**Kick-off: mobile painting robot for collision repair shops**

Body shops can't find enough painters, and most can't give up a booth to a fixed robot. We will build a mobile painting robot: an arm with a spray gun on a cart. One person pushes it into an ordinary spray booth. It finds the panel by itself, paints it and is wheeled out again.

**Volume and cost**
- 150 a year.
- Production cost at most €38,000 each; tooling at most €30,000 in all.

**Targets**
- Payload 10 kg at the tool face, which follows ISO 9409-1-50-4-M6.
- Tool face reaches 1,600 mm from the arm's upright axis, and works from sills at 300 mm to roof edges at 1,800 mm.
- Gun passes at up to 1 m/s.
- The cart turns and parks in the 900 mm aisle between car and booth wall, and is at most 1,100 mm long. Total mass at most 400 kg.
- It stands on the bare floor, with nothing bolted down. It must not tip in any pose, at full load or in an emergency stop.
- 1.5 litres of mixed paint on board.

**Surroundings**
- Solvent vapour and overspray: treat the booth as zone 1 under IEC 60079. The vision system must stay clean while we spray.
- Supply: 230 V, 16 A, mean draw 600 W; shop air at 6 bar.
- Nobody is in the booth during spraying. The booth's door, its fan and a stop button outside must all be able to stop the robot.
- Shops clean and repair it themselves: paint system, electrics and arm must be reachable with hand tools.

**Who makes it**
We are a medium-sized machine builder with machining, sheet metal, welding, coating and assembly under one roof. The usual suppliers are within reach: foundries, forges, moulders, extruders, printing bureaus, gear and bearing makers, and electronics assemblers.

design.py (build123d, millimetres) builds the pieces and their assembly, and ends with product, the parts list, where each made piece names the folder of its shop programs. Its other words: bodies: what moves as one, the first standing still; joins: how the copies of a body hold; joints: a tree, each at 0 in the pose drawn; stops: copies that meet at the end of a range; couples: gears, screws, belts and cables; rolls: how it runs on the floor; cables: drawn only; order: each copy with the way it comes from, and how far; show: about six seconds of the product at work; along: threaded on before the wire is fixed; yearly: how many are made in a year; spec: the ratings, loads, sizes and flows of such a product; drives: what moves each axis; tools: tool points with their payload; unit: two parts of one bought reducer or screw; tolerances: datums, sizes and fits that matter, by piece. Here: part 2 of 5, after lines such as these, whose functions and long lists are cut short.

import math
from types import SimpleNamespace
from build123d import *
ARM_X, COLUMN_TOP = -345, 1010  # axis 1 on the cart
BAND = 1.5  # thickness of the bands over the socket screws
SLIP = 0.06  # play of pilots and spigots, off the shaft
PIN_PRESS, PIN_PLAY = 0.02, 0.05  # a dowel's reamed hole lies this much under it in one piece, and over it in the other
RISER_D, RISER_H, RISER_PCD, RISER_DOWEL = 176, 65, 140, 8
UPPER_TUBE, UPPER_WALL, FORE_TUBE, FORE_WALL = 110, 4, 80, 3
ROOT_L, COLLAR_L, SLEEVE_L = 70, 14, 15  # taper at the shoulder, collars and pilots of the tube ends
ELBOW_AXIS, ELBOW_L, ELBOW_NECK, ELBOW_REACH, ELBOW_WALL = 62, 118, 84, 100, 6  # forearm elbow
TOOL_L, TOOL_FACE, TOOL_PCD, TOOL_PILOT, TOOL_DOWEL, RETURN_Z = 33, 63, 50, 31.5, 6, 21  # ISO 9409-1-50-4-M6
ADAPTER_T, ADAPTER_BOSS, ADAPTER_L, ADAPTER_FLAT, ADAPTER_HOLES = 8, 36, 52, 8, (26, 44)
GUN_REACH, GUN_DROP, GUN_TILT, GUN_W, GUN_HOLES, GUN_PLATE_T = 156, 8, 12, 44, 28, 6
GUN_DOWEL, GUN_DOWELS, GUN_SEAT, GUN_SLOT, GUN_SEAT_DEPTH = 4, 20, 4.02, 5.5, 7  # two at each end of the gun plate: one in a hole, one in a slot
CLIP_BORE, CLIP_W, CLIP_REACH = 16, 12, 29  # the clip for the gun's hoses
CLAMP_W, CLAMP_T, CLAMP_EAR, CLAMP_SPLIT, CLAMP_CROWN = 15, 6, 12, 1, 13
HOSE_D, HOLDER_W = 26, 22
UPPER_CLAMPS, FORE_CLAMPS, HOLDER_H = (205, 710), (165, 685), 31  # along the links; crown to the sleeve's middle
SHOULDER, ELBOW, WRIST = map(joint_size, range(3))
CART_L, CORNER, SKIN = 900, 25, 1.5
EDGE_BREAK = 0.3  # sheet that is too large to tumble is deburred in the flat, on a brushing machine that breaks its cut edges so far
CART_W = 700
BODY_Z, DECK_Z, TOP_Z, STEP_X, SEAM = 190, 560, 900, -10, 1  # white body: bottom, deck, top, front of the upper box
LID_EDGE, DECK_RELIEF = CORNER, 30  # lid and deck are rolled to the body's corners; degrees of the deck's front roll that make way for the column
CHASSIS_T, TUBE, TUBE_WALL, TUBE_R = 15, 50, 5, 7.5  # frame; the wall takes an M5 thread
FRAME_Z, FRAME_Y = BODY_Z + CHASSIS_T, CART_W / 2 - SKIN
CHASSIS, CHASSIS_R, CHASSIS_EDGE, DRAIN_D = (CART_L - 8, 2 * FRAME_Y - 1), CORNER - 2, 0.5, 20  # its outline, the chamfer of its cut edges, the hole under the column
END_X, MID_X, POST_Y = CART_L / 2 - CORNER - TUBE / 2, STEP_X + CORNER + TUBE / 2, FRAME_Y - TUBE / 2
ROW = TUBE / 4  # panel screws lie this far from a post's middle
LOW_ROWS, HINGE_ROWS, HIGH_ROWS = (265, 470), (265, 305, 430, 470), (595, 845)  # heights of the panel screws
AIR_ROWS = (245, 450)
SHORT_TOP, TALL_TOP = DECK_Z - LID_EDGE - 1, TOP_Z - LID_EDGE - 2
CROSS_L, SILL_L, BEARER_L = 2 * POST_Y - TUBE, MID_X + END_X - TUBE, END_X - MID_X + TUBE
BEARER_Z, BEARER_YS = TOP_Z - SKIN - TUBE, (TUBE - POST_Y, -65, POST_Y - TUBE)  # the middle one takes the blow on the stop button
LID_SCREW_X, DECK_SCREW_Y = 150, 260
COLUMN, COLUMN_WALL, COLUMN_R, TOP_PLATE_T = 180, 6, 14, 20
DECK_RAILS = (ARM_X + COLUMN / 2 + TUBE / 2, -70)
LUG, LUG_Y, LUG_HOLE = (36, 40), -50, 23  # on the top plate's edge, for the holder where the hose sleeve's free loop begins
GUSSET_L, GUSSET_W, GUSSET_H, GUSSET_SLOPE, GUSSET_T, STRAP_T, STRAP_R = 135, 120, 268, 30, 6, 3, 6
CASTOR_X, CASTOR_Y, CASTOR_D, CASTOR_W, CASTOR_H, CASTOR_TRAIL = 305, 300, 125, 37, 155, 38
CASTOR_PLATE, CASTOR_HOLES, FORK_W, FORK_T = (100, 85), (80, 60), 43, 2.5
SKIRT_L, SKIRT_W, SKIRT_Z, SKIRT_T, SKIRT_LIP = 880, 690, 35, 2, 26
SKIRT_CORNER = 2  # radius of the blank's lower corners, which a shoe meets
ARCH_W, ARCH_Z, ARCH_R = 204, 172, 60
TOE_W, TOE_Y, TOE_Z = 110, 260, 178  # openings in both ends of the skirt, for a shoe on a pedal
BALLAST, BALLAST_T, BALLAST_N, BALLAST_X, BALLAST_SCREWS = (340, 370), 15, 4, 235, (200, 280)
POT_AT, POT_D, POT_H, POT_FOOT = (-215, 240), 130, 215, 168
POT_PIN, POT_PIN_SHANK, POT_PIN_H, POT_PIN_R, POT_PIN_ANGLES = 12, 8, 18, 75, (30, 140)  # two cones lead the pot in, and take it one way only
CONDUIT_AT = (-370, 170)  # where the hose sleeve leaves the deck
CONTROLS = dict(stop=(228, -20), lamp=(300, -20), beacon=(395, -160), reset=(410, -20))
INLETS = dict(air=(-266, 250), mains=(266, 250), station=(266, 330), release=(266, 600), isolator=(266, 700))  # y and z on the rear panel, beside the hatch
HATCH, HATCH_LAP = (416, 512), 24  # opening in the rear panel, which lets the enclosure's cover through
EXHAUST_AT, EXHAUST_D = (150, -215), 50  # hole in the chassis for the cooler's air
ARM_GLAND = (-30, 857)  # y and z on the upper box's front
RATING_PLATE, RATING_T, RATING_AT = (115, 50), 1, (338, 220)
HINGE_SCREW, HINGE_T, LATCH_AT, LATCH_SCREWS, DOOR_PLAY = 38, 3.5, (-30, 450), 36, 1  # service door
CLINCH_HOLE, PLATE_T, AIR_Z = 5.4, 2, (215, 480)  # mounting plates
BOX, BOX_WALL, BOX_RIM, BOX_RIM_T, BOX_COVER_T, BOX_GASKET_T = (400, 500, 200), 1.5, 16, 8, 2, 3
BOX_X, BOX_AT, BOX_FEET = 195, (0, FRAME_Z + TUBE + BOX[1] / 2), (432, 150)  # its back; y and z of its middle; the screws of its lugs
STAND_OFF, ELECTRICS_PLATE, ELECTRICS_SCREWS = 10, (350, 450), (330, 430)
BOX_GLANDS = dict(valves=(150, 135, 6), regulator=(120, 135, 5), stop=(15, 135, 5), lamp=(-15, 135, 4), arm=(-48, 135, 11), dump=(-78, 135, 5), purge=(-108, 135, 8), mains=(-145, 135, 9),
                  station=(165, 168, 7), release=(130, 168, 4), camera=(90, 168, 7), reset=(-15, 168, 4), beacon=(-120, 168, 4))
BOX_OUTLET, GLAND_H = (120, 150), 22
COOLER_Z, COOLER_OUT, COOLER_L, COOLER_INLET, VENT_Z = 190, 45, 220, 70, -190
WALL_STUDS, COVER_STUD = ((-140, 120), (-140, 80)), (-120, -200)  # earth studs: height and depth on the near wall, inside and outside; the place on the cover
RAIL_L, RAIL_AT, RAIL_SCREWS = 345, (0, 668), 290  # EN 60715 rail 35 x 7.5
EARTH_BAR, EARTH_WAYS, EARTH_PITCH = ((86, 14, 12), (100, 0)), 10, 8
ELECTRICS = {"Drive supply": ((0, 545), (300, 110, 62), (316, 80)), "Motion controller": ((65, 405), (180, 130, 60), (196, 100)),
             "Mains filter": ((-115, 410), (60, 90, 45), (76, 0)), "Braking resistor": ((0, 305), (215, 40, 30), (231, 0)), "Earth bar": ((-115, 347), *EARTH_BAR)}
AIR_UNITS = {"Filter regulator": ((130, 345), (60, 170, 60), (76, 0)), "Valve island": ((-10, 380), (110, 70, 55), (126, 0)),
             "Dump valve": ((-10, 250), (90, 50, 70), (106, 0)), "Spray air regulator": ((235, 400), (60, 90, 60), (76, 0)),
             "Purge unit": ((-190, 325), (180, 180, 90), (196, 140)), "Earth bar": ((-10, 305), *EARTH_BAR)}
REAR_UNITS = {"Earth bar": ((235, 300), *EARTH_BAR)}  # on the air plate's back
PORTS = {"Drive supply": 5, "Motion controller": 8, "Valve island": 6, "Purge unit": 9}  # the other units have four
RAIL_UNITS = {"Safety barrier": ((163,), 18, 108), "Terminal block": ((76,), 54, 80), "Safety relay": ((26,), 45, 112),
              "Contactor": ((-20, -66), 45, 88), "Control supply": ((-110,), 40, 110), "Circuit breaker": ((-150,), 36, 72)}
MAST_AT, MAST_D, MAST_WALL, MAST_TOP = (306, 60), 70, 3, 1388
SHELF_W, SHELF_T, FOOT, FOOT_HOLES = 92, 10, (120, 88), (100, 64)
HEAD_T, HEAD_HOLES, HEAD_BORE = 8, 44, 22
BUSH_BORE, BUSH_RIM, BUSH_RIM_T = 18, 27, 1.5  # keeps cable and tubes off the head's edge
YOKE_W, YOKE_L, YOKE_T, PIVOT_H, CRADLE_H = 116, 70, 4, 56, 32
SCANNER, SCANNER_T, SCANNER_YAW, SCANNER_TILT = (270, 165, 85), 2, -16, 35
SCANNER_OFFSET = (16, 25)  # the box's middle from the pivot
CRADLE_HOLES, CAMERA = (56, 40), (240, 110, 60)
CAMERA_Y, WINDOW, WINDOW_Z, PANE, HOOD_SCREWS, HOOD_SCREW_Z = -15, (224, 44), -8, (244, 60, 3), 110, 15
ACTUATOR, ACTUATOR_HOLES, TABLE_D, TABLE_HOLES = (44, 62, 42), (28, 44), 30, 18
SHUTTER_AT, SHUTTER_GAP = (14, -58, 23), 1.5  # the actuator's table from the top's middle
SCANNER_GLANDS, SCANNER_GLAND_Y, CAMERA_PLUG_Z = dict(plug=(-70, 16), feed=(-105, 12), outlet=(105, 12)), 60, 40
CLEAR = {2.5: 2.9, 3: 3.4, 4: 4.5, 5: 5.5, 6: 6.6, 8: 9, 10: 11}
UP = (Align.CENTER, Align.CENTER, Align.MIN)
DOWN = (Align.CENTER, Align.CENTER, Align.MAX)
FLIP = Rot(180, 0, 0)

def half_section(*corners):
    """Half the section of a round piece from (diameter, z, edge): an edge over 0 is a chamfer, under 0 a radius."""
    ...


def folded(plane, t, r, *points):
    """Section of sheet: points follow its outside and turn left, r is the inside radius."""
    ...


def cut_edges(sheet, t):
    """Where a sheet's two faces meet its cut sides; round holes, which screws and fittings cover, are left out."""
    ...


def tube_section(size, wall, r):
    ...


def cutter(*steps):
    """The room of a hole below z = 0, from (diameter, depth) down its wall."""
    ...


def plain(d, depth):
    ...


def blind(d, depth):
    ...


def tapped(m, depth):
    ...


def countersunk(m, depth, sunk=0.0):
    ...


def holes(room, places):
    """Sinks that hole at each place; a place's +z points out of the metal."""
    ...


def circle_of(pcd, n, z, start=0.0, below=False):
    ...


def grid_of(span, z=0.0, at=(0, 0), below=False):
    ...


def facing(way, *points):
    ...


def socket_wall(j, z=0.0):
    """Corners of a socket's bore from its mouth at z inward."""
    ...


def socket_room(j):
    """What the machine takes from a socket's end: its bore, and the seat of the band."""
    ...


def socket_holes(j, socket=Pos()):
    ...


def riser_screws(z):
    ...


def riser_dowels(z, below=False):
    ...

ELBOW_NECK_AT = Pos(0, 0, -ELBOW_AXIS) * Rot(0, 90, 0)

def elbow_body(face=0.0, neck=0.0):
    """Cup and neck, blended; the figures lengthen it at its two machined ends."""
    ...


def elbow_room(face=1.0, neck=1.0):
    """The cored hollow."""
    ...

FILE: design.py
def elbow_neck_cut():
    """What the lathe takes from the neck: the taper to the tube, and the pilot."""
    pilot, end = FORE_TUBE - 2 * FORE_WALL - 0.5, ELBOW_REACH + SLEEVE_L
    return [(pilot - 2, end), (pilot, end - 1), (pilot, ELBOW_REACH), (FORE_TUBE, ELBOW_REACH), (ELBOW_NECK + 1, ELBOW_REACH - 30)]


def make_forearm_elbow():
    with BuildPart() as elbow:
        add(elbow_body())
        add(elbow_room(), mode=Mode.SUBTRACT)
        add(socket_room(ELBOW), mode=Mode.SUBTRACT)
        cut = elbow_neck_cut()
        with BuildPart(mode=Mode.PRIVATE) as chips:
            revolve(half_section(*cut, (ELBOW_NECK + 1, cut[0][1] + 1), (cut[0][0] - 2, cut[0][1] + 1)), Axis.Z)
        holes(chips.part, [ELBOW_NECK_AT])
        socket_holes(ELBOW)
    return elbow.part


def tool_screws(z):
    return circle_of(TOOL_PCD, 4, z, 45, below=True)


RETURN_AT = facing("+x", (WRIST.neck / 2 - 2, 0, -RETURN_Z))[0]  # where the purge air leaves the arm for the purge unit


def make_tool_flange():
    """Socket on the last spigot at z = 0; the ISO 9409-1-50-4-M6 face looks along -z."""
    j = WRIST
    with BuildPart() as flange:
        revolve(half_section((j.socket, 0, 0.8), (j.neck - 2 * BAND, 0), (j.neck - 2 * BAND, -j.depth), (j.neck, -j.depth), (j.neck, 5 - TOOL_L, 1), (TOOL_FACE, 5 - TOOL_L),
                             (TOOL_FACE, -TOOL_L, 0.5), (TOOL_PILOT, -TOOL_L, 0.5), (TOOL_PILOT, 5 - TOOL_L), (0, 5 - TOOL_L), (0, 8 - TOOL_L),
                             (40, 8 - TOOL_L), (40, -j.depth), *socket_wall(j)[::-1]), Axis.Z)
        socket_holes(j)
        holes(tapped(6, 10), tool_screws(-TOOL_L))
        holes(blind(TOOL_DOWEL + 0.02, 8), circle_of(TOOL_PCD, 1, -TOOL_L, 90, below=True))
        with Locations(RETURN_AT):
            Cylinder(5.5, 10, align=UP, mode=Mode.SUBTRACT)
        holes(plain(8, 20), [RETURN_AT])
    return flange.part


def adapter_screws(y):
    return facing("+y", *[(0, y, -z) for z in ADAPTER_HOLES])


def adapter_dowels(y):
    return facing("+y", *[(x, y, -sum(ADAPTER_HOLES) / 2) for x in (-GUN_DOWELS / 2, GUN_DOWELS / 2)])


def dowel_seats(hole, slot):
    """The slot points at the hole, so that the two dowels' distance may stray."""
    with BuildPart(mode=Mode.PRIVATE) as room:
        with BuildSketch():
            SlotOverall(GUN_SLOT, GUN_SEAT)
        extrude(amount=-GUN_SEAT_DEPTH)
    holes(blind(GUN_SEAT, GUN_SEAT_DEPTH), [hole])
    holes(room.part, [slot])


def make_gun_adapter():
    """On the ISO 9409-1-50-4-M6 face at z = 0."""
    with BuildPart() as adapter:
        revolve(half_section((0, 4), (TOOL_PILOT - SLIP, 4, 0.5), (TOOL_PILOT - SLIP, 0), (TOOL_FACE, 0, 0.5), (TOOL_FACE, -ADAPTER_T, 0.5), (ADAPTER_BOSS, -ADAPTER_T),
                             (ADAPTER_BOSS, -ADAPTER_L, 1), (0, -ADAPTER_L)), Axis.Z)
        with Locations((0, ADAPTER_FLAT, -ADAPTER_T - 8)):
            Box(2 * ADAPTER_BOSS, ADAPTER_BOSS, ADAPTER_L, align=(Align.CENTER, Align.MIN, Align.MAX), mode=Mode.SUBTRACT)
        holes(plain(CLEAR[6], ADAPTER_T), tool_screws(-ADAPTER_T))
        holes(plain(TOOL_DOWEL - 0.02, ADAPTER_T), circle_of(TOOL_PCD, 1, -ADAPTER_T, 90, below=True))
        holes(tapped(6, 12), adapter_screws(ADAPTER_FLAT))
        dowel_seats(*adapter_dowels(ADAPTER_FLAT))
    return adapter.part


GUN_AT = Pos(GUN_DROP, ADAPTER_FLAT - GUN_W / 2, -GUN_REACH) * Rot(0, 90 + GUN_TILT, 0)  # in the adapter's frame; it sprays along its +z


def gun_screws(y):
    return facing("+y", (0, y, -GUN_HOLES / 2), (0, y, GUN_HOLES / 2))


def gun_dowels(y):
    return facing("+y", (-GUN_DOWELS / 2, y, 0), (GUN_DOWELS / 2, y, 0))


def plate_dowels():
    """On the gun plate's outside, in the adapter's frame."""
    return adapter_dowels(ADAPTER_FLAT + GUN_PLATE_T) + [GUN_AT * p for p in gun_dowels(GUN_W / 2 + GUN_PLATE_T)]


def make_gun_plate():
    """Lies on the adapter's flat, in the adapter's frame."""
    outside = ADAPTER_FLAT + GUN_PLATE_T
    with BuildPart() as plate:
        with BuildSketch(Plane.XZ.offset(-outside)) as outline:
            root = -ADAPTER_HOLES[0] + 9
            Polygon((15, root), (-15, root), (-15, 70 - GUN_REACH), (GUN_DROP - 26, 30 - GUN_REACH), (GUN_DROP - 26, -GUN_REACH - 16),
                    (GUN_DROP + 26, -GUN_REACH - 16), (GUN_DROP + 26, 14 - GUN_REACH), (15, 70 - GUN_REACH), align=None)
            fillet(outline.vertices(), 6)
        extrude(amount=GUN_PLATE_T, dir=(0, -1, 0))
        holes(plain(CLEAR[6], GUN_PLATE_T), adapter_screws(outside) + [GUN_AT * p for p in gun_screws(GUN_W / 2 + GUN_PLATE_T)])
        holes(plain(GUN_DOWEL - PIN_PRESS, GUN_PLATE_T), plate_dowels())
    return plate.part


CLIP_AT = tool_screws(-ADAPTER_T)[2]


def make_hose_clip():
    """Under one of the adapter's screws, it takes the pull of the wrist's loop off the gun's fittings."""
    with BuildPart() as clip:
        with Locations((-CLIP_W / 2, 0, 0)):
            Box(CLIP_REACH, CLIP_W, 1, align=(Align.MIN, Align.CENTER, Align.MIN))
        with Locations((CLIP_REACH, 0, 0)):
            Cylinder(CLIP_BORE / 2 + 1, CLIP_W, align=UP)
            Cylinder(CLIP_BORE / 2, CLIP_W, align=UP, mode=Mode.SUBTRACT)
        holes(plain(CLEAR[6], 1), [Pos(0, 0, 1)])
    return clip.part


def clamp_screw(tube, y, side=1):
    return facing("+y", (side * (tube / 2 + CLAMP_T + CLAMP_EAR / 2), y, CLAMP_W / 2))[0]


def make_clamp_half(tube):
    """Two make a clamp: one ear is drilled, the other tapped; the crown takes the hose holder."""
    r, ear = tube / 2, CLAMP_SPLIT + 9
    with BuildPart() as half:
        with BuildSketch() as outline:
            Circle(r + CLAMP_T)
            Rectangle(2 * (r + CLAMP_T + CLAMP_EAR), 2 * ear)
            Rectangle(20, 2 * (r + CLAMP_CROWN))
            Circle(r, mode=Mode.SUBTRACT)
            with Locations((0, CLAMP_SPLIT)):
                Rectangle(4 * r, 4 * r, align=(Align.CENTER, Align.MAX), mode=Mode.SUBTRACT)
            fillet([v for v in outline.vertices() if v.Y > CLAMP_SPLIT + 1], 1)
        extrude(amount=CLAMP_W)
        holes(plain(CLEAR[5], ear), [clamp_screw(tube, ear)])
        holes(plain(5, ear), [clamp_screw(tube, ear, -1)])
        holes(tapped(5, 8), facing("+y", (0, r + CLAMP_CROWN, CLAMP_W / 2)))
    return half.part


def make_hose_holder():
    """Stands on z = 0 astride a clamp's crown; the sleeve slides through it along y."""
    with BuildPart() as holder:
        with BuildSketch(Plane.XZ):
            with Locations((0, HOLDER_H)):
                Circle(HOSE_D / 2 + 6.5)
            Rectangle(20, HOLDER_H, align=(Align.CENTER, Align.MIN))
            with Locations((0, HOLDER_H)):
                Circle(HOSE_D / 2 + 1, mode=Mode.SUBTRACT)
        extrude(amount=HOLDER_W / 2, both=True)
        fillet([e for e in holder.edges().filter_by(GeomType.CIRCLE) if abs(e.radius - HOSE_D / 2 - 1) < 0.1], 2.5)
        with Locations((0, -CLAMP_W / 2 - 2.4, 0), (0, CLAMP_W / 2 + 2.4, 0)):  # cheeks against turning
            Box(20, 4.2, 5, align=DOWN)
        holes(cutter((9.5, 0), (9.5, 2 * HOLDER_H - 10), (CLEAR[5], 2 * HOLDER_H - 10), (CLEAR[5], 2 * HOLDER_H), (0, 2 * HOLDER_H)), [Pos(0, 0, 2 * HOLDER_H)])
    return holder.part


def make_spray_gun():
    """Automatic gun, with the pilot air's port at its rear; the middle of its body is the origin."""
    with BuildPart() as gun:
        Box(GUN_W, GUN_W, 60)
        chamfer(gun.edges().filter_by(Axis.Z), 5)
        revolve(half_section((0, -78), (20, -78, 2), (20, -64), (12, -64), (12, -58), (40, -58, 3), (40, -30), (30, -30), (30, 30), (34, 30), (34, 56), (44, 56, 1.5), (44, 76, 1.5),
                             (32, 76), (30, 92), (5, 95), (3, 99), (0, 99)), Axis.Z)
        with Locations((-13, 0, 88), (13, 0, 88)):  # horns of the air cap
            Cone(5, 3, 20, align=UP)
        with Locations(*facing("-x", (-GUN_W / 2, -6, -12), (-GUN_W / 2, 6, 14))):  # spray air and paint
            Cylinder(6, 24, align=UP)
        with Locations(*facing("+x", (GUN_W / 2, 0, 0)), *facing("-y", (0, -GUN_W / 2, 8))):  # fan and air knobs
            Cylinder(5, 10, align=UP)
            with Locations((0, 0, 10)):
                Cylinder(9, 12, align=UP)
        holes(plain(6, 12), gun_screws(GUN_W / 2))
        dowel_seats(*gun_dowels(GUN_W / 2))
    return gun.part


# ================================================================ cart: frame
CASTORS = [(x * CASTOR_X, y * CASTOR_Y) for x in (-1, 1) for y in (-1, 1)]


def skirt_screws(z):
    """Of the near half, from below."""
    x, y = SKIRT_L / 2 - 17, SKIRT_W / 2 - 17
    return facing("-z", (-160, -y, z), (0, -y, z), (160, -y, z), *[(end, across, z) for end in (-x, x) for across in (-50, -170, 38 - y)])


def pot_pins(z, at=POT_AT):
    return [Pos(*at, z) * Rot(0, 0, angle) * Pos(POT_PIN_R, 0, 0) for angle in POT_PIN_ANGLES]


def ballast_screws(x, z, below=False):
    return grid_of(BALLAST_SCREWS, z, (x, 0), below)


def make_chassis(chamfered=True):
    with BuildPart() as chassis:
        with BuildSketch():
            RectangleRounded(*CHASSIS, CHASSIS_R)
            with Locations((ARM_X, 0)):  # drains and vents the column
                Circle(DRAIN_D / 2, mode=Mode.SUBTRACT)
            with Locations(EXHAUST_AT):
                Circle(EXHAUST_D / 2, mode=Mode.SUBTRACT)
        extrude(amount=CHASSIS_T)
        if chamfered:
            chamfer(chassis.faces().filter_by(Axis.Z).edges(), CHASSIS_EDGE)
        holes(plain(5, CHASSIS_T), [Rot(0, 0, turn) * p for turn in (0, 180) for p in skirt_screws(0)])
        holes(plain(POT_PIN_SHANK - PIN_PRESS, CHASSIS_T), pot_pins(CHASSIS_T))
        holes(plain(10, CHASSIS_T), ballast_screws(BALLAST_X, CHASSIS_T))
    return chassis.part


def make_castor_pad():
    with BuildPart() as pad:
        Box(CASTOR_PLATE[0], 80, BODY_Z - CASTOR_H, align=UP)
        holes(tapped(8, 16), grid_of(CASTOR_HOLES, below=True))
    return pad.part


def make_frame_tube(length, *patterns):
    """Square tube along z; each pattern is a thread and its places."""
    with BuildPart() as tube:
        extrude(tube_section(TUBE, TUBE_WALL, TUBE_R), amount=length)
        for m, places in patterns:
            holes(plain(m, TUBE_WALL + 1), places)
    return tube.part


def post_rows(rows):
    return facing("-y", *[(x, -TUBE / 2, z - FRAME_Z) for x in (-ROW, ROW) for z in rows])


def make_short_post():
    return make_frame_tube(SHORT_TOP - FRAME_Z, (5, post_rows(HINGE_ROWS)))


def make_tall_post():
    sides = [facing(way, (x, 0, z - FRAME_Z))[0] for way, x in (("+x", TUBE / 2), ("-x", -TUBE / 2)) for z in AIR_ROWS]
    return make_frame_tube(TALL_TOP - FRAME_Z, (5, post_rows(LOW_ROWS + HIGH_ROWS) + sides))


def make_sill():
    return make_frame_tube(SILL_L)


def make_cross_rail():
    return make_frame_tube(CROSS_L, (5, facing("+y", *[(0, TUBE / 2, CROSS_L / 2 + y) for y in (-DECK_SCREW_Y, DECK_SCREW_Y)])))


def make_lid_bearer():
    return make_frame_tube(BEARER_L, (5, facing("+y", *[(0, TUBE / 2, BEARER_L / 2 + x) for x in (-LID_SCREW_X, LID_SCREW_X)])))


def make_box_foot():
    return make_frame_tube(BOX[2], (5, facing("+y", *[(0, TUBE / 2, (BOX[2] + side * BOX_FEET[1]) / 2) for side in (-1, 1)])))


LUG_AT = Pos(ARM_X + COLUMN / 2 + LUG_HOLE, LUG_Y, COLUMN_TOP - TOP_PLATE_T + LUG[1])


def make_hose_lug():
    """As wide as a clamp's crown; the holder's screw goes in at the origin."""
    with BuildPart() as lug:
        with Locations((LUG[0] / 2 - LUG_HOLE, 0, 0)):
            Box(LUG[0], CLAMP_W, LUG[1], align=DOWN)
        holes(tapped(5, 8), [Pos()])
    return lug.part


def make_column():
    with BuildPart() as column:
        extrude(tube_section(COLUMN, COLUMN_WALL, COLUMN_R), amount=COLUMN_TOP - TOP_PLATE_T - FRAME_Z)
    return column.part


def make_top_plate():
    with BuildPart() as plate:
        with BuildSketch():
            RectangleRounded(COLUMN, COLUMN, COLUMN_R)
        extrude(amount=TOP_PLATE_T)
        holes(plain(8, TOP_PLATE_T), riser_screws(TOP_PLATE_T))
        holes(plain(RISER_DOWEL - 0.02, TOP_PLATE_T), riser_dowels(TOP_PLATE_T))
    return plate.part


def gusset_line():
    """Outside of the strap, from the deck rail up and over to the column at x = 0."""
    return (GUSSET_L, 0), (GUSSET_L, GUSSET_H - GUSSET_L * math.tan(math.radians(GUSSET_SLOPE))), (0, GUSSET_H)


def make_gusset_strap():
    foot, knee, top = gusset_line()
    short = STRAP_T * math.tan(math.radians(GUSSET_SLOPE))  # its lower corner meets the column
    with BuildPart() as strap:
        end = (short * math.cos(math.radians(GUSSET_SLOPE)), top[1] - short * math.sin(math.radians(GUSSET_SLOPE)))
        extrude(folded(Plane.XY, STRAP_T, STRAP_R, foot, knee, end), amount=GUSSET_W, dir=(0, 0, 1))
    return strap.part


def make_gusset():
    slope = math.radians(GUSSET_SLOPE)
    x, top = GUSSET_L - STRAP_T, GUSSET_H - STRAP_T / math.cos(slope)
    with BuildPart() as gusset:
        with BuildSketch() as outline:
            Polygon((0, 0), (x, 0), (x, top - x * math.tan(slope)), (0, top), align=None)
            fillet(outline.vertices().group_by(Axis.X)[-1].sort_by(Axis.Y)[-1], STRAP_R)
        extrude(amount=GUSSET_T)
    return gusset.part


def make_shelf():
    """Across the upper rails; its origin lies under the mast."""
    with BuildPart() as shelf:
        with BuildSketch():
            with Locations(((MID_X + END_X) / 2 - MAST_AT[0], 0)):
                RectangleRounded(BEARER_L - 16, SHELF_W, 4)
            Circle(15, mode=Mode.SUBTRACT)
        extrude(amount=SHELF_T)
        holes(plain(8, SHELF_T), grid_of(FOOT_HOLES, SHELF_T))
    return shelf.part


def make_ballast():
    with BuildPart() as ballast:
        with BuildSketch():
            RectangleRounded(*BALLAST, 15)
        extrude(amount=BALLAST_T)
        holes(plain(12, BALLAST_T), ballast_screws(0, BALLAST_T))
    return ballast.part


def make_mounting_plate(size, middle, fixings, nuts):
    with BuildPart() as plate:
        with BuildSketch():
            with Locations(middle):
                RectangleRounded(*size, 5)
        extrude(amount=PLATE_T)
        holes(plain(6, PLATE_T), fixings)
        holes(plain(CLINCH_HOLE, PLATE_T), nuts)
    return plate.part


def unit_screws(*units):
    return [p for at, _, span in units for p in grid_of(span, PLATE_T, at)]


AIR_FIXINGS = [(y, z) for y in (-POST_Y, POST_Y) for z in AIR_ROWS]


def make_electrics_plate():
    nuts = unit_screws(*ELECTRICS.values()) + grid_of((RAIL_SCREWS, 0), PLATE_T, RAIL_AT)
    return make_mounting_plate(ELECTRICS_PLATE, BOX_AT, grid_of(ELECTRICS_SCREWS, PLATE_T, BOX_AT), nuts)


def make_air_plate():
    size = (2 * POST_Y + 24, AIR_Z[1] - AIR_Z[0])
    return make_mounting_plate(size, (0, sum(AIR_Z) / 2), [Pos(*p, PLATE_T) for p in AIR_FIXINGS], unit_screws(*AIR_UNITS.values(), *REAR_UNITS.values()))


# ================================================================ cart: skin
def flange_screws(rows, y):
    """On both flanges of an end panel, whose face lies on x = 0."""
    x = CORNER + TUBE / 2 - ROW
    return facing("-y", *[(x, -y, z) for z in rows]) + facing("+y", *[(x, y, z) for z in rows])


def make_end_panel(z0, z1, rows, ports, brushed):
    """Face on x = 0, with rounded corners and flanges toward +x; ports are (y, z, diameter)."""
    y, leg = CART_W / 2, CORNER + TUBE / 2 - SEAM / 2
    with BuildPart() as panel:
        extrude(folded(Plane.XY.offset(z0), SKIN, CORNER - SKIN, (leg, y), (0, y), (0, -y), (leg, -y)), amount=z1 - z0, dir=(0, 0, 1))
        holes(plain(6, SKIN + 1), flange_screws(rows, y))
        for across, z, d in ports:
            holes(plain(d, SKIN + 1), facing("-x", (0, across, z)))
        if brushed:
            chamfer(cut_edges(panel, SKIN), EDGE_BREAK)
    return panel.part


def make_front_panel(brushed=True):
    return make_end_panel(BODY_Z, DECK_Z - LID_EDGE - SEAM / 2, HINGE_ROWS, [], brushed)


def make_upper_front_panel(brushed=True):
    return make_end_panel(DECK_Z + SEAM / 2, TOP_Z - LID_EDGE - SEAM / 2, HIGH_ROWS, [(*ARM_GLAND, 20.4)], brushed)


HATCH_SCREWS = [(side * (HATCH[0] + HATCH_LAP) / 2, BOX_AT[1] + row * (HATCH[1] + HATCH_LAP) / 2) for side in (-1, 1) for row in (-1, 0, 1)]


def make_rear_panel(brushed=True):
    ports = [(-INLETS[name][0], INLETS[name][1], d) for name, d in (("air", 16.4), ("mains", 20.4), ("isolator", 22.4), ("release", 22.4), ("station", 20.4))]
    with BuildPart() as panel:
        add(make_end_panel(BODY_Z, TOP_Z - LID_EDGE - SEAM / 2, LOW_ROWS + HIGH_ROWS, ports + [(*p, CLINCH_HOLE) for p in HATCH_SCREWS], brushed=False))
        with BuildSketch(Plane.YZ), Locations(BOX_AT):
            RectangleRounded(*HATCH, 6)
        extrude(amount=SKIN, mode=Mode.SUBTRACT)
        if brushed:
            chamfer(cut_edges(panel, SKIN), EDGE_BREAK)
    return panel.part


def make_rear_hatch(brushed=True):
    with BuildPart() as hatch:
        with BuildSketch(), Locations(BOX_AT):
            RectangleRounded(HATCH[0] + 2 * HATCH_LAP, HATCH[1] + 2 * HATCH_LAP, 12)
        extrude(amount=SKIN)
        holes(plain(5, SKIN), [Pos(*p, SKIN) for p in HATCH_SCREWS])
        if brushed:
            chamfer(cut_edges(hatch, SKIN), EDGE_BREAK)
    return hatch.part


def make_flat_panel(corners, *patterns, brushed):
    """Drawn in the cart's length and height; each pattern is a diameter and its places."""
    with BuildPart() as panel:
        with BuildSketch() as outline:
            Polygon(*corners, align=None)
            fillet(outline.vertices(), 1.5)
        extrude(amount=SKIN)
        for d, places in patterns:
            holes(plain(d, SKIN), [Pos(*p, SKIN) for p in places])
        if brushed:
            chamfer(cut_edges(panel, SKIN), EDGE_BREAK)
    return panel.part


def stepped_outline(right, play=0):
    left, step, low, high = SEAM / 2 - END_X, STEP_X + CORNER + play, DECK_Z - LID_EDGE - SEAM / 2 - play, DECK_Z - SEAM / 2 - play
    return (left, BODY_Z), (right, BODY_Z), (right, high), (step, high), (step, low), (left, low)


def box_outline(z0):
    x0, x1, z1 = MID_X + SEAM / 2, END_X - SEAM / 2, TOP_Z - LID_EDGE - SEAM / 2
    return (x0, z0), (x1, z0), (x1, z1), (x0, z1)


SIDE_SCREWS = [(x, z) for x in (ROW - END_X, MID_X + ROW, END_X - ROW) for z in LOW_ROWS]
UPPER_SCREWS = [(x, z) for x in (MID_X + ROW, END_X - ROW) for z in HIGH_ROWS]
SERVICE_SCREWS = [p for p in SIDE_SCREWS if p[0] > MID_X] + UPPER_SCREWS
DOOR_SCREWS = [(HINGE_SCREW - END_X, z) for z in HINGE_ROWS]
LATCH_FIXINGS = [(LATCH_AT[0] + x, LATCH_AT[1]) for x in (-LATCH_SCREWS / 2, LATCH_SCREWS / 2)]


def make_side_panel(brushed=True):
    return make_flat_panel(stepped_outline(END_X - SEAM / 2), (6, SIDE_SCREWS), brushed=brushed)


def make_upper_side_panel(brushed=True):
    return make_flat_panel(box_outline(DECK_Z + SEAM / 2), (6, UPPER_SCREWS), brushed=brushed)


def make_service_panel(brushed=True):
    return make_flat_panel(box_outline(BODY_Z), (6, SERVICE_SCREWS), brushed=brushed)


def make_door(brushed=True):
    return make_flat_panel(stepped_outline(MID_X - SEAM / 2 - DOOR_PLAY, DOOR_PLAY), (CLEAR[5], DOOR_SCREWS), (CLEAR[4], LATCH_FIXINGS), (18.5, [LATCH_AT]), brushed=brushed)


def make_rating_plate():
    with BuildPart() as plate:
        with BuildSketch():
            RectangleRounded(*RATING_PLATE, 4)
        extrude(amount=RATING_T)
    return plate.part


def make_skirt(brushed=True):
    """The near half; the far half is the same, turned round."""
    x, y, lip = SKIRT_L / 2, SKIRT_W / 2, BODY_Z - 2 * SKIRT_T
    with BuildPart() as skirt:
        extrude(folded(Plane.XY.offset(SKIRT_Z), SKIRT_T, CORNER - SKIRT_T, (-x, -SEAM / 2), (-x, -y), (x, -y), (x, -SEAM / 2)), amount=lip - SKIRT_Z, dir=(0, 0, 1))
        with BuildSketch(Plane.XZ.offset(y)):
            with Locations((-CASTOR_X, 0), (CASTOR_X, 0)):
                RectangleRounded(ARCH_W, 2 * ARCH_Z, ARCH_R)
        extrude(amount=-SKIRT_T, mode=Mode.SUBTRACT)
        with BuildSketch(Plane.YZ):
            with Locations((-TOE_Y, 0)):
                RectangleRounded(TOE_W, 2 * TOE_Z, 12)
        extrude(amount=x, both=True, mode=Mode.SUBTRACT)
        fillet([e for e in skirt.edges().group_by(Axis.Z)[0] if abs(e.length - SKIRT_T) < 0.01], SKIRT_CORNER)
        if brushed:
            chamfer(cut_edges(skirt, SKIRT_T), EDGE_BREAK)
        with BuildPart() as lips:
            extrude(folded(Plane.YZ, SKIRT_T, SKIRT_T, (SKIRT_LIP - y, BODY_Z), (-y, BODY_Z), (-y, lip - 5)), amount=CASTOR_X - ARCH_W / 2 - 12, both=True)
            end = extrude(folded(Plane.XZ.offset(y / 2), SKIRT_T, SKIRT_T, (SKIRT_LIP - x, BODY_Z), (-x, BODY_Z), (-x, lip - 5)), amount=y / 2 - CORNER - 10, both=True)
            mirror(end, Plane.YZ)
            if brushed:
                chamfer(cut_edges(lips, SKIRT_T), EDGE_BREAK)
        holes(plain(6.5, SKIRT_T), skirt_screws(BODY_Z - SKIRT_T))
    return skirt.part


DECK_FLAT, LID_FLAT, FLAT_Y = (CORNER - CART_L / 2, STEP_X + CORNER - SEAM), (STEP_X + CORNER, CART_L / 2 - CORNER), CART_W / 2 - CORNER
DECK_SCREWS = [(x, y) for x in DECK_RAILS for y in (-DECK_SCREW_Y, DECK_SCREW_Y)]
LID_SCREWS = [((MID_X + END_X) / 2 + x, y) for x in (-LID_SCREW_X, LID_SCREW_X) for y in BEARER_YS]


def rolled_top(x0, x1, open_end=False):
    """Flat from x0 to x1, its outside on z = 0; its edges are rolled down, all but an open end at x1."""
    with BuildPart() as top:
        with Locations(((x0 + x1) / 2, 0)):
            Box(x1 - x0, 2 * FLAT_Y, SKIN, align=DOWN)
        for edge in top.faces().filter_by(Axis.Z, reverse=True).sort_by(Axis.X)[:3 if open_end else 4]:
            revolve(edge, Axis((edge.center().X, edge.center().Y, -LID_EDGE), Vector(0, 0, 1).cross(edge.normal_at())), 90)
    return top.part


def ball_corners(x, way):
    """The two at that end of a top; way: -1 at its front, 1 at its rear."""
    return [Pos(x, side * FLAT_Y, -LID_EDGE) * Rot(0, 0, side * (90 - 45 * way) - 45) for side in (-1, 1)]


def meets_corner(edge, corners):
    """Whether one of these ball corners is welded to that edge."""
    return any((edge.center() - corner.position).length < LID_EDGE + 1 for corner in corners)


def make_ball_corner():
    """An eighth of a ball, welded in between two rolled edges and ground flush."""
    with BuildPart() as corner:
        with BuildSketch(Plane.XZ):
            Circle(LID_EDGE)
            Circle(LID_EDGE - SKIN, mode=Mode.SUBTRACT)
            Rectangle(LID_EDGE, LID_EDGE, align=Align.MIN, mode=Mode.INTERSECT)
        revolve(axis=Axis.Z, revolution_arc=90)
    return corner.part

def make_deck(brushed=True):
    front, wide = DECK_FLAT[0], COLUMN + 4
    with BuildPart() as deck:
        add(rolled_top(*DECK_FLAT, open_end=True))
        with BuildSketch() as window:  # round the column and its gusset
            with Locations((front, 0)):
                Rectangle(ARM_X + wide / 2 - front, wide, align=(Align.MIN, Align.CENTER))
                Rectangle(ARM_X + COLUMN / 2 + GUSSET_L + 2.5 - front, GUSSET_W + 5, align=(Align.MIN, Align.CENTER))
            fillet(window.vertices().filter_by(lambda v: abs(v.Y) > COLUMN / 2 and v.X > ARM_X), COLUMN_R + 2)
            fillet(window.vertices().group_by(Axis.X)[-1], 4)
        extrude(amount=-SKIN, mode=Mode.SUBTRACT)
        with BuildSketch(Plane.YZ.offset(front)):
            Rectangle(wide, 4 * SKIN)
        revolve(axis=Axis((front, 0, -LID_EDGE), (0, -1, 0)), revolution_arc=DECK_RELIEF, mode=Mode.SUBTRACT)
        holes(plain(6, SKIN), [Pos(*p) for p in DECK_SCREWS])
        holes(plain(40.5, SKIN), [Pos(*CONDUIT_AT)])
        if brushed:
            chamfer([e for e in cut_edges(deck, SKIN) if not meets_corner(e, ball_corners(front, -1))], EDGE_BREAK)
    return deck.part


def make_lid(brushed=True):
    with BuildPart() as lid:
        add(rolled_top(*LID_FLAT))
        holes(plain(6, SKIN), [Pos(*p) for p in LID_SCREWS])
        holes(plain(22.5, SKIN), [Pos(*p) for p in CONTROLS.values()])
        holes(plain(MAST_D + 4, SKIN), [Pos(*MAST_AT)])
        if brushed:
            chamfer([e for e in cut_edges(lid, SKIN) if not meets_corner(e, ball_corners(LID_FLAT[0], -1) + ball_corners(LID_FLAT[1], 1))], EDGE_BREAK)
    return lid.part


# ================================================================ scanner
def make_mast_foot():
    with BuildPart() as foot:
        with BuildSketch():
            RectangleRounded(*FOOT, 8)
            Circle(15, mode=Mode.SUBTRACT)
        extrude(amount=SHELF_T)
        holes(plain(CLEAR[8], SHELF_T), grid_of(FOOT_HOLES, SHELF_T))
    return foot.part


def make_mast_head():
    with BuildPart() as head:
        Cylinder(MAST_D / 2, HEAD_T, align=UP)
        Hole(HEAD_BORE / 2)
        holes(plain(6, HEAD_T), grid_of((HEAD_HOLES, 0), HEAD_T))
    return head.part


def make_cable_bush():
    d, end = HEAD_BORE + 0.2, -YOKE_T - HEAD_T - 1
    with BuildPart() as bush:
        revolve(half_section((BUSH_BORE, end, 0.4), (d, end, 0.8), (d, 0), (BUSH_RIM, 0), (BUSH_RIM, BUSH_RIM_T, 0.5), (BUSH_BORE, BUSH_RIM_T, -1)), Axis.Z)
    return bush.part


def make_fork(width, height, bolts, d, bore=0):
    """A channel on z = 0 whose tapered cheeks carry the tilt axis at that height."""
    x = width / 2
    with BuildPart() as fork:
        extrude(folded(Plane.XZ, YOKE_T, 1.5 * YOKE_T, (-x, height + 20), (-x, 0), (x, 0), (x, height + 20)), amount=YOKE_L / 2, both=True)
        with BuildSketch(Plane.YZ) as side:
            Polygon((-YOKE_L / 2, -1), (YOKE_L / 2, -1), (YOKE_L / 2, 24), (16, height + 14), (-16, height + 14), (-YOKE_L / 2, 24), align=None)
            fillet(side.vertices().group_by(Axis.Y)[-1], 12)
        extrude(amount=width, both=True, mode=Mode.INTERSECT)
        holes(plain(CLEAR[8], width + 1), facing("+x", (x, 0, height)))
        holes(plain(d, YOKE_T), grid_of(bolts, YOKE_T))
        if bore:
            holes(plain(bore, YOKE_T), [Pos(0, 0, YOKE_T)])
    return fork.part


def make_yoke():
    return make_fork(YOKE_W, PIVOT_H, (HEAD_HOLES, 0), CLEAR[6], HEAD_BORE)


def make_cradle():
    return make_fork(YOKE_W - 2 * YOKE_T, CRADLE_H, CRADLE_HOLES, CLEAR[5])


def camera_screws(z):
    return grid_of(CRADLE_HOLES, z, (-SCANNER_OFFSET[0], -SCANNER_OFFSET[1]), below=True)


def scanner_gland(name):
    return facing("-z", (SCANNER_GLANDS[name][0], SCANNER_GLAND_Y, -SCANNER[2] / 2))[0]


def hood_screws(x):
    z = HOOD_SCREW_Z - SCANNER[2] / 2
    return [facing(way, (side * x, y, z))[0] for way, side in (("+x", 1), ("-x", -1)) for y in (-HOOD_SCREWS / 2, HOOD_SCREWS / 2)]


def make_tray():
    """Floor, front and back of the scanner's box, about the box's middle."""
    t = SCANNER_T
    x, y, z = SCANNER[0] / 2 - t, SCANNER[1] / 2, SCANNER[2] / 2
    with BuildPart() as tray:
        extrude(folded(Plane.YZ, t, t, (-y, z - 3), (-y, -z), (y, -z), (y, z - 3)), amount=x - 0.5, both=True)
        with Locations((x, 0, -z), (-x, 0, -z)):  # reliefs of the side tabs
            Box(4 * t, 2 * y - 4 * t - 1, 2 * t, mode=Mode.SUBTRACT)
        tab = extrude(folded(Plane.XZ, t, t, (x - 10, -z), (x, -z), (x, 24 - z)), amount=y - 10, both=True)
        mirror(tab, Plane.YZ)
        with BuildSketch(Plane.XZ.offset(y)):
            with Locations((0, WINDOW_Z)):
                RectangleRounded(*WINDOW, 6)
        extrude(amount=-t, mode=Mode.SUBTRACT)
        holes(plain(CLEAR[5], t), camera_screws(-z))
        holes(plain(16.4, t), map(scanner_gland, SCANNER_GLANDS))
        holes(plain(CLINCH_HOLE, t), hood_screws(x))
    return tray.part


ACTUATOR_AT = (SHUTTER_AT[0] - 6 - ACTUATOR[0] / 2, SHUTTER_AT[1] - 22 + ACTUATOR[1] / 2)
TABLE_AT = facing("+x", (SHUTTER_AT[0], SHUTTER_AT[1], SCANNER[2] / 2 + SHUTTER_AT[2]))[0]


def make_hood():
    x, z = SCANNER[0] / 2, SCANNER[2] / 2
    with BuildPart() as hood:
        extrude(folded(Plane.XZ, SCANNER_T, SCANNER_T, (x, 2 - z), (x, z), (-x, z), (-x, 2 - z)), amount=SCANNER[1] / 2, both=True)
        holes(plain(5, SCANNER_T), hood_screws(x))
        holes(plain(CLEAR[4], SCANNER_T), grid_of(ACTUATOR_HOLES, z, ACTUATOR_AT))
    return hood.part


def make_shutter():
    """The flap, with the arm that lies on the actuator's table."""
    t, arm, top = SCANNER_T, SHUTTER_AT[0], SCANNER[2] / 2
    front, axis = -SCANNER[1] / 2 - SHUTTER_GAP - t, top + SHUTTER_AT[2]
    with BuildPart() as shutter:
        with BuildSketch(Plane.XZ.offset(-front)):
            RectangleRounded(SCANNER[0] - 2, SCANNER[2], 4)
            with Locations((arm + 22, top)):
                Rectangle(24, 2 * SHUTTER_AT[2])
        extrude(amount=-t)
        extrude(folded(Plane.XY.offset(axis), t, t, (arm, SHUTTER_AT[1] + 15), (arm, front), (arm + 34, front)), amount=13, both=True)
        holes(plain(CLEAR[4], t), [TABLE_AT * p for p in grid_of((0, TABLE_HOLES), t)])
    return shutter.part


def make_pane():
    with BuildPart() as pane:
        Box(*PANE, align=UP)
    return pane.part


def make_camera():
    """Stereo camera with its projector, on z = 0."""
    with BuildPart() as camera:
        with Locations((0, CAMERA_Y, 0)):
            Box(*CAMERA, align=UP)
        fillet(camera.edges().filter_by(Axis.Y), 6)
        with Locations(*facing("-y", *[(x, CAMERA_Y - CAMERA[1] / 2, CAMERA[2] / 2 + 2) for x in (-90, 0, 90)])):
            Cylinder(17, 5, align=UP)
        back = CAMERA_Y + CAMERA[1] / 2
        for x, d in SCANNER_GLANDS.values():  # angled M12 plug, angled push-in fittings
            with Locations(*facing("+y", (x, back, CAMERA_PLUG_Z + 9))):
                Cylinder(d / 2, SCANNER_GLAND_Y - back + 9, align=UP)
            with Locations((x, SCANNER_GLAND_Y, CAMERA_PLUG_Z - 6)):
                Cylinder(d / 2 - 2, 15, align=UP)
        holes(plain(5, 9), camera_screws(0))
    return camera.part


def make_actuator_body():
    with BuildPart() as body:
        with Locations((*ACTUATOR_AT, SCANNER[2] / 2)):
            Box(*ACTUATOR, align=UP)
            chamfer(body.edges().filter_by(Axis.X).group_by(Axis.Z)[-1], 6)
            with Locations((-10, 18, ACTUATOR[2]), (10, 18, ACTUATOR[2])):  # air fittings
                Cylinder(4.5, 14, align=UP)
        with Locations(TABLE_AT):
            Cylinder(6.05, 26, align=DOWN, mode=Mode.SUBTRACT)
        holes(plain(4, 8), grid_of(ACTUATOR_HOLES, SCANNER[2] / 2, ACTUATOR_AT, below=True))
    return body.part


def make_actuator_table():
    with BuildPart() as table:
        revolve(half_section((0, 0), (TABLE_D, 0, 0.5), (TABLE_D, -5.8), (12, -5.8), (12, -25.8), (0, -25.8)), Axis.Z)
        holes(plain(4, 5.8), grid_of((0, TABLE_HOLES)))
    return table.part


# ================================================================ cart: bought pieces
AXLE_AT = Pos(CASTOR_TRAIL, 0, CASTOR_D / 2 - CASTOR_H) * Rot(90, 0, 0)  # a castor hangs from z = 0 and trails at +x
PEDAL_AT = Pos(CASTOR_TRAIL + 6, 0, -21) * Rot(90, 0, 0)


def make_castor_plate():
    with BuildPart() as plate:
        with BuildSketch():
            RectangleRounded(*CASTOR_PLATE, 8)
        extrude(amount=-3)
        revolve(half_section((0, -3), (50, -3), (60, -7.8), (12, -7.8), (12, -15.7), (18, -15.7), (14, -18.5), (0, -18.5)), Axis.Z)  # race and king pin
        holes(plain(CLEAR[8], 3), grid_of(CASTOR_HOLES))
    return plate.part


def make_castor_fork():
    y = FORK_W / 2
    with BuildPart() as fork:
        extrude(folded(Plane.YZ, FORK_T, 3, (y, -CASTOR_H), (y, -13), (-y, -13), (-y, -CASTOR_H)), amount=CASTOR_D, both=True)
        with BuildSketch(Plane.XZ) as side:
            low = AXLE_AT.position.Z - 14
            Polygon((-32, -12), (-32, -24), (CASTOR_TRAIL - 12, low), (CASTOR_TRAIL + 14, low), (CASTOR_TRAIL + 14, -12), align=None)
            fillet(side.vertices().group_by(Axis.Y)[0], 10)
        extrude(amount=CASTOR_D, both=True, mode=Mode.INTERSECT)
        with Locations((32, 0, -13)):  # the crown is open over the pedal
            Box(40, FORK_W - 2 * FORK_T, 12, align=(Align.MIN, Align.CENTER, Align.CENTER), mode=Mode.SUBTRACT)
        revolve(half_section((0, -13), (64, -13), (60, -8), (0, -8)), Axis.Z)
        with Locations((0, 0, -12)):
            Cylinder(6.1, 10, mode=Mode.SUBTRACT)
        with Locations(AXLE_AT):
            Cylinder(6, FORK_W)
            with Locations((0, 0, y + 0.75), (0, 0, -y - 0.75)):  # heads of the riveted axle
                Cylinder(9, 1.5)
        with Locations(PEDAL_AT):
            Cylinder(2.5, FORK_W + 1)
    return fork.part


def make_castor_wheel():
    hub = FORK_W / 2 - FORK_T - 0.2
    with BuildPart() as wheel:
        revolve(half_section((12.2, -hub), (28, -hub), (28, -12), (76, -12), (76, -17), (88, -17), (88, 17), (76, 17), (76, 12), (28, 12), (28, hub), (12.2, hub)), Axis.Z)
    return wheel.part


def make_castor_tyre():
    with BuildPart() as tyre:
        revolve(half_section((88, -CASTOR_W / 2), (CASTOR_D, -CASTOR_W / 2, -6), (CASTOR_D, CASTOR_W / 2, -6), (88, CASTOR_W / 2)), Axis.Z)
    return tyre.part


def make_castor_pedal():
    with BuildPart() as pedal:
        with BuildSketch():
            Circle(5)
            Polygon((0, -4), (22, -4), (48, -19), (62, -21), (62, -16), (49, -14), (23, 4), (0, 4), align=None)
            Circle(2.6, mode=Mode.SUBTRACT)
        extrude(amount=FORK_W / 2 - FORK_T - 0.4, both=True)
    return pedal.part


def make_hinge_leaf(moving):
    """The pin runs along z; the leaves lie under y = 0, the fixed one toward -x."""
    side, screw, pitch = (1, HINGE_SCREW, HINGE_ROWS[1] - HINGE_ROWS[0]) if moving else (-1, ROW, HINGE_ROWS[1] - HINGE_ROWS[0])
    with BuildPart() as leaf:
        Box(screw + 10, HINGE_T, 60, align=(Align.MIN if moving else Align.MAX, Align.MAX, Align.CENTER))
        Cylinder(HINGE_T + 0.2, 60, mode=Mode.SUBTRACT)
        for z, length in [(0, 29.8)] if moving else [(-22.5, 15), (22.5, 15)]:
            with Locations((0, 0, z)):
                Cylinder(HINGE_T, length)
                Box(6, HINGE_T, length, align=(Align.MIN if moving else Align.MAX, Align.MAX, Align.CENTER))
        Cylinder(2.05 if moving else 2, 60, mode=Mode.SUBTRACT if moving else Mode.ADD)
        holes(countersunk(5, HINGE_T), facing("+y", (side * screw, 0, -pitch / 2), (side * screw, 0, pitch / 2)))
    return leaf.part


def make_latch_body():
    """Screwed behind the door, whose inside is z = 0."""
    with BuildPart() as body:
        Box(LATCH_SCREWS + 12, 24, 6, align=DOWN)
        revolve(half_section((0, 4), (18, 4, 0.8), (18, -6), (22, -6), (22, -TUBE), (0, -TUBE)), Axis.Z)
        Hole(6.05)
        holes(plain(4, 6), grid_of((LATCH_SCREWS, 0)))
    return body.part


def make_latch_tongue():
    with BuildPart() as tongue:
        revolve(half_section((0, 6), (15, 6, 0.5), (15, 4.1), (12, 4.1), (12, -TUBE - 1), (0, -TUBE - 1)), Axis.Z)
        with BuildSketch(Plane.XY.offset(-TUBE - 0.1)):
            SlotCenterPoint((0, 20), (0, 40), 18)
        extrude(amount=-3)
        with Locations((0, 0, 6)):  # for the square key
            Box(7, 7, 8, align=DOWN, mode=Mode.SUBTRACT)
    return tongue.part


def make_panel_part(thread, length, head, hexagon=0, bore=0, tail=0):
    """A part with its thread below z = 0: head lists its outline upward, tail is a body behind the thread."""
    with BuildPart() as part:
        end = [(thread - 2, -length), (thread - 2, -length - tail), (bore, -length - tail)] if tail else [(bore, -length)]
        revolve(half_section(*reversed(end), (thread, -length, 0.4), (thread, 0), *head, (bore, head[-1][1])), Axis.Z)
        if hexagon:
            with BuildSketch():
                RegularPolygon(hexagon / 2, 6, major_radius=False)
                Circle(thread / 2 - 0.5, mode=Mode.SUBTRACT)
            extrude(amount=4)
    return part.part


def make_gland(thread, bore):
    return make_panel_part(thread, 10, [(thread, 7), (thread + 3, 7), (thread + 3, 19, -1), (thread - 2, 25, -2)], thread + 4, bore)


def make_nut(m, across, height):
    with BuildPart() as nut:
        with BuildSketch():
            RegularPolygon(across / 2, 6, major_radius=False)
            Circle(m / 2, mode=Mode.SUBTRACT)
        extrude(amount=height)
    return nut.part


def make_locking_nut(m, across, height):
    """ISO 7040, with the crown that holds its nylon ring."""
    with BuildPart() as nut:
        add(make_nut(m, across, height))
        revolve(half_section((m, height), (0.94 * across, height), (0.8 * across, height + 0.3 * m), (m, height + 0.3 * m)), Axis.Z)
    return nut.part


def make_clinch_nut():
    with BuildPart() as nut:
        revolve(half_section((4, -0.9), (CLINCH_HOLE, -0.9), (CLINCH_HOLE, 0), (7.9, 0), (7.9, 2), (4, 2)), Axis.Z)
    return nut.part


def make_stop_button():
    return make_panel_part(22, 16, [(29, 0), (29, 12), (22, 12), (22, 20), (40, 20, -1), (40, 32, -7)], tail=28)


def make_stop_collar():
    with BuildPart() as collar:
        revolve(half_section((22.5, 0), (62, 0), (60, 19, -1), (53, 19, -1), (50, 2), (22.5, 2)), Axis.Z)
    return collar.part


def make_lamp():
    return make_panel_part(22, 16, [(30, 0), (30, 8), (28, 8), (28, 28, -8)], tail=22)


def make_beacon():
    return make_panel_part(22, 16, [(54, 0), (54, 8), (50, 8), (50, 46, -18)], tail=14)


def make_isolator_knob():
    with BuildPart() as knob:
        add(make_panel_part(22, 12, [(48, 0), (48, 6), (34, 6), (34, 12)]))
        with Locations((0, 0, 12)):
            Box(42, 10, 16, align=UP)
    return knob.part


def make_push_button():
    return make_panel_part(22, 16, [(29, 0), (29, 10), (23, 10), (23, 13, -1.5)], tail=22)


def make_isolator_block():
    with BuildPart() as block:
        Box(64, 64, 80, align=UP)
        chamfer(block.edges().filter_by(Axis.Z), 10)
        holes(plain(22, 13), facing("-z", (0, 0, 0)))
    return block.part


def box_lugs(t):
    return facing("+y", *[(x * BOX_FEET[0] / 2, t - BOX[1] / 2, (BOX[2] + z * BOX_FEET[1]) / 2) for x in (-1, 1) for z in (-1, 1)])


def box_screws(z):
    span = (BOX[0] - BOX_RIM, BOX[1] - BOX_RIM)
    return grid_of(span, z) + grid_of((span[0], 0), z) + grid_of((0, span[1]), z)


def box_gland(name):
    across, depth, _ = BOX_GLANDS[name]
    return facing("+y", (across, BOX[1] / 2, depth))[0]


BOX_OUTLET_AT = facing("-y", (BOX_OUTLET[0], -BOX[1] / 2, BOX_OUTLET[1]))[0]
COOLER_AT, VENT_AT = facing("-x", (-BOX[0] / 2, COOLER_Z, BOX[2] / 2))[0], facing("+x", (BOX[0] / 2, VENT_Z, BOX[2] / 2))[0]
INNER_STUD, OUTER_STUD = facing("+x", (BOX_WALL - BOX[0] / 2, *WALL_STUDS[0]))[0], facing("-x", (-BOX[0] / 2, *WALL_STUDS[1]))[0] * Rot(0, 0, 180)
COVER_STUD_AT = Pos(*COVER_STUD) * FLIP


def make_enclosure():
    """Its back lies on z = 0 and y is up. It comes with lugs, stand-offs, earth studs, glands and the purge air's outlet."""
    w, h, d = BOX
    with BuildPart() as box:
        Box(w, h, d, align=UP)
        with Locations((0, 0, BOX_WALL)):
            Box(w - 2 * BOX_WALL, h - 2 * BOX_WALL, d - BOX_WALL - BOX_RIM_T, align=UP, mode=Mode.SUBTRACT)
            Box(w - 2 * BOX_RIM, h - 2 * BOX_RIM, d, align=UP, mode=Mode.SUBTRACT)
        with Locations(*grid_of(ELECTRICS_SCREWS)):
            Cylinder(6, STAND_OFF, align=UP)
        with Locations(*box_lugs(0)):
            Box(BOX_FEET[0] - w + 0.5, 24, 3, align=UP)
        with Locations(INNER_STUD, OUTER_STUD):
            add(make_weld_stud_stud())
        holes(plain(6, 3), box_lugs(3))
        holes(plain(5, STAND_OFF - BOX_WALL), grid_of(ELECTRICS_SCREWS, STAND_OFF))
        holes(plain(5, BOX_RIM_T - 1), box_screws(d))
        for name, (_, _, cable_d) in BOX_GLANDS.items():
            with Locations(box_gland(name)):
                Cylinder(cable_d / 2 + 7, GLAND_H, align=UP)
            holes(plain(cable_d + 0.2, GLAND_H + BOX_WALL), [box_gland(name) * Pos(0, 0, GLAND_H)])
        with Locations(BOX_OUTLET_AT):
            Cylinder(10, GLAND_H, align=UP)
        holes(plain(20.4, BOX_WALL), [COOLER_AT])
        holes(plain(40.5, BOX_WALL), [VENT_AT])
    return box.part


def make_box_cover(t, opening=False):
    """The cover with its earth stud, or with its opening the gasket."""
    with BuildPart() as cover:
        Box(*BOX[:2], t, align=UP)
        if opening:
            Box(BOX[0] - 2 * BOX_RIM, BOX[1] - 2 * BOX_RIM, t, align=UP, mode=Mode.SUBTRACT)
        else:
            with Locations(COVER_STUD_AT):
                add(make_weld_stud_stud())
        holes(plain(CLEAR[5], t), box_screws(t))
    return cover.part


def make_cooler():
    """Its cold end goes through the wall at z = 0; the hot tube hangs along -y, and the thermostat's valve looks along -x."""
    with BuildPart() as cooler:
        add(make_panel_part(20, 12, [(24, 4), (24, COOLER_OUT)], 30, 14))
        with Locations(Pos(0, 28, COOLER_OUT) * Rot(90, 0, 0)):
            for d, length in ((44, 70), (34, COOLER_L), (16, COOLER_L + 28)):  # swirl chamber, muffler, hose tail
                Cylinder(d / 2, length, align=UP)
        with Locations(*facing("-x", (0, 0, COOLER_OUT))):
            Box(32, 36, COOLER_INLET - 14, align=UP)
            Cylinder(8, COOLER_INLET, align=UP)
    return cooler.part


def unit_foot(size, span):
    """The 3 mm back plate of a screwed unit."""
    with BuildSketch() as foot:
        RectangleRounded(max(size[0], span[0] + 12), max(size[1], span[1] + 12), 3)
        with Locations(*grid_of(span)):
            Circle(CLEAR[4] / 2, mode=Mode.SUBTRACT)
    return foot.sketch


def make_boxed_unit(name, ribs=0):
    """A unit in a metal case, with cooling ribs and a row of terminals."""
    (_, (w, h, d), span), n = {**ELECTRICS, **AIR_UNITS}[name], PORTS.get(name, 4)
    with BuildPart() as unit:
        extrude(unit_foot((w, h), span), amount=3)
        Box(w, h, d, align=UP)
        if ribs:
            with Locations((0, 0, d)), GridLocations(w / ribs, 0, ribs - 1, 1):
                Box(0.5 * w / ribs, h, 5, align=DOWN, mode=Mode.SUBTRACT)
        with Locations((0, h / 2, d / 2)), GridLocations(w / (n + 2), 0, n, 1):
            Box(0.75 * w / (n + 2), 20, 10)
    return unit.part


def make_gauged_unit(name):
    with BuildPart() as unit:
        add(make_boxed_unit(name))
        with Locations((0, 0, AIR_UNITS[name][1][2])):
            Cylinder(20, 20, align=UP)
    return unit.part


def make_earth_bar():
    (w, h, d), span = EARTH_BAR
    with BuildPart() as bar:
        extrude(unit_foot((w, h), span), amount=3)
        Box(w, h, d, align=UP)
        with Locations((0, 0, d)), GridLocations(EARTH_PITCH, 0, EARTH_WAYS, 1):
            Hole(2.2, 6)
    return bar.part


def make_filter_regulator():
    _, (w, h, d), span = AIR_UNITS["Filter regulator"]
    with BuildPart() as unit:
        extrude(unit_foot((w, 40), span), amount=3)
        Box(w, 44, d, align=UP)
        with Locations(Pos(0, 0, d / 2 + 2) * Rot(-90, 0, 0)):
            Cylinder(17, 0.4 * h, align=UP)  # knob
            Cylinder(21, 0.6 * h, align=DOWN)  # bowl
        with Locations((0, 0, d)):
            Cylinder(20, 20, align=UP)  # gauge
    return unit.part


def make_rail():
    with BuildPart() as rail:
        with BuildSketch(Plane.YZ):
            Polygon((-13.5, 0), (13.5, 0), (13.5, 6.5), (17.5, 6.5), (17.5, 7.5), (12.5, 7.5), (12.5, 1), (-12.5, 1), (-12.5, 7.5), (-17.5, 7.5), (-17.5, 6.5), (-13.5, 6.5), align=None)
        extrude(amount=RAIL_L / 2, both=True)
        holes(plain(CLEAR[4], 1), grid_of((RAIL_SCREWS, 0), 1))
    return rail.part


def make_rail_unit(name):
    """A module that snaps on the EN 60715 rail; z = 0 is the mounting plate."""
    _, w, d = RAIL_UNITS[name]
    side = [(0, 7.5), (17.55, 7.5), (17.55, 6.45), (16.9, 6.45), (18.5, 2), (20, 2), (20, 16), (22, 16), (22, 2), (42, 2), (42, 0.7 * d), (23, 0.7 * d), (23, d), (0, d)]
    with BuildPart() as unit:
        with BuildSketch(Plane.YZ):
            Polygon(*side[1:-1], *[(-y, z) for y, z in reversed(side[1:-1])], align=None)
        extrude(amount=w / 2, both=True)
        with Locations((0, 0, 0.7 * d)), GridLocations(9, 65, int(w // 12), 2):  # terminal screws
            Cylinder(3, 8, mode=Mode.SUBTRACT)
    return unit.part


def make_pot():
    with BuildPart() as pot:
        revolve(half_section((0, 0), (POT_FOOT, 0), (POT_FOOT, 4), (POT_D, 4), (POT_D, POT_H - 30), (POT_D + 6, POT_H - 30), (POT_D + 6, POT_H - 14, -3), (60, POT_H, -20), (0, POT_H)), Axis.Z)
        with PolarLocations(POT_D / 2 + 4, 4), Locations((0, 0, POT_H - 22)):  # lid clamps
            Box(16, 14, 44)
        with Locations((-22, 0, POT_H - 8), (22, 0, POT_H - 8)):  # air inlet; paint outlet with its ball valve
            Cylinder(9, 38, align=UP)
        with Locations((22, 22, POT_H + 16)):
            Box(10, 50, 3)
        with Locations(*facing("-y", (-22, 4, POT_H + 15))):  # regulator
            Cylinder(13, 40, align=UP)
        with Locations((8, -28, POT_H - 10)):  # safety valve
            Cylinder(6, 32, align=UP)
        holes(plain(POT_PIN + 0.6, 4), pot_pins(4, (0, 0)))
    return pot.part


def make_pot_pin():
    with BuildPart() as pin:
        revolve(half_section((0, -12), (POT_PIN_SHANK, -12, 0.8), (POT_PIN_SHANK, 0), (POT_PIN, 0), (POT_PIN, 5), (3, POT_PIN_H), (0, POT_PIN_H)), Axis.Z)
    return pin.part


# ================================================================ catalogue pieces
WELD_STUD_M = 5  # thread, major diameter
WELD_STUD_PITCH = 0.8  # thread pitch
WELD_STUD_L = 12  # length from the sheet, flange included
WELD_STUD_FLANGE = 11  # flange diameter: the ring lies on it with its whole face
WELD_STUD_H = 1  # flange thickness, 0.7 to 1.4


def make_weld_stud_stud():
    up = (Align.CENTER, Align.CENTER, Align.MIN)
    with BuildPart() as stud:
        Cylinder(WELD_STUD_FLANGE / 2, WELD_STUD_H, align=up)
        chamfer(stud.edges().group_by(Axis.Z)[-1], 0.25 * WELD_STUD_H)
        Cylinder(WELD_STUD_M / 2 - 0.33 * WELD_STUD_PITCH, 2, align=up)  # plain neck, where the rolled thread runs out
        with Locations((0, 0, 2)):
            Cylinder(WELD_STUD_M / 2, WELD_STUD_L - 2, align=up)  # the thread, at its major diameter
        chamfer(stud.edges().group_by(Axis.Z)[-1], 0.6 * WELD_STUD_PITCH)
    return stud.part


RING_TERMINAL_HOLE = 5.3  # hole in the ring
RING_TERMINAL_B = 9.5  # ring's outer diameter
RING_TERMINAL_T = 0.8  # ring thickness
RING_TERMINAL_F = 7.3  # from the stud's axis to the sleeve
RING_TERMINAL_H = 10.5  # sleeve length
RING_TERMINAL_BARREL = 4.0  # barrel's outer diameter; its bore is BARREL - 2 T
RING_TERMINAL_BARRELL = 4.8  # barrel length
RING_TERMINAL_SLEEVE = 4.9  # sleeve diameter before crimping
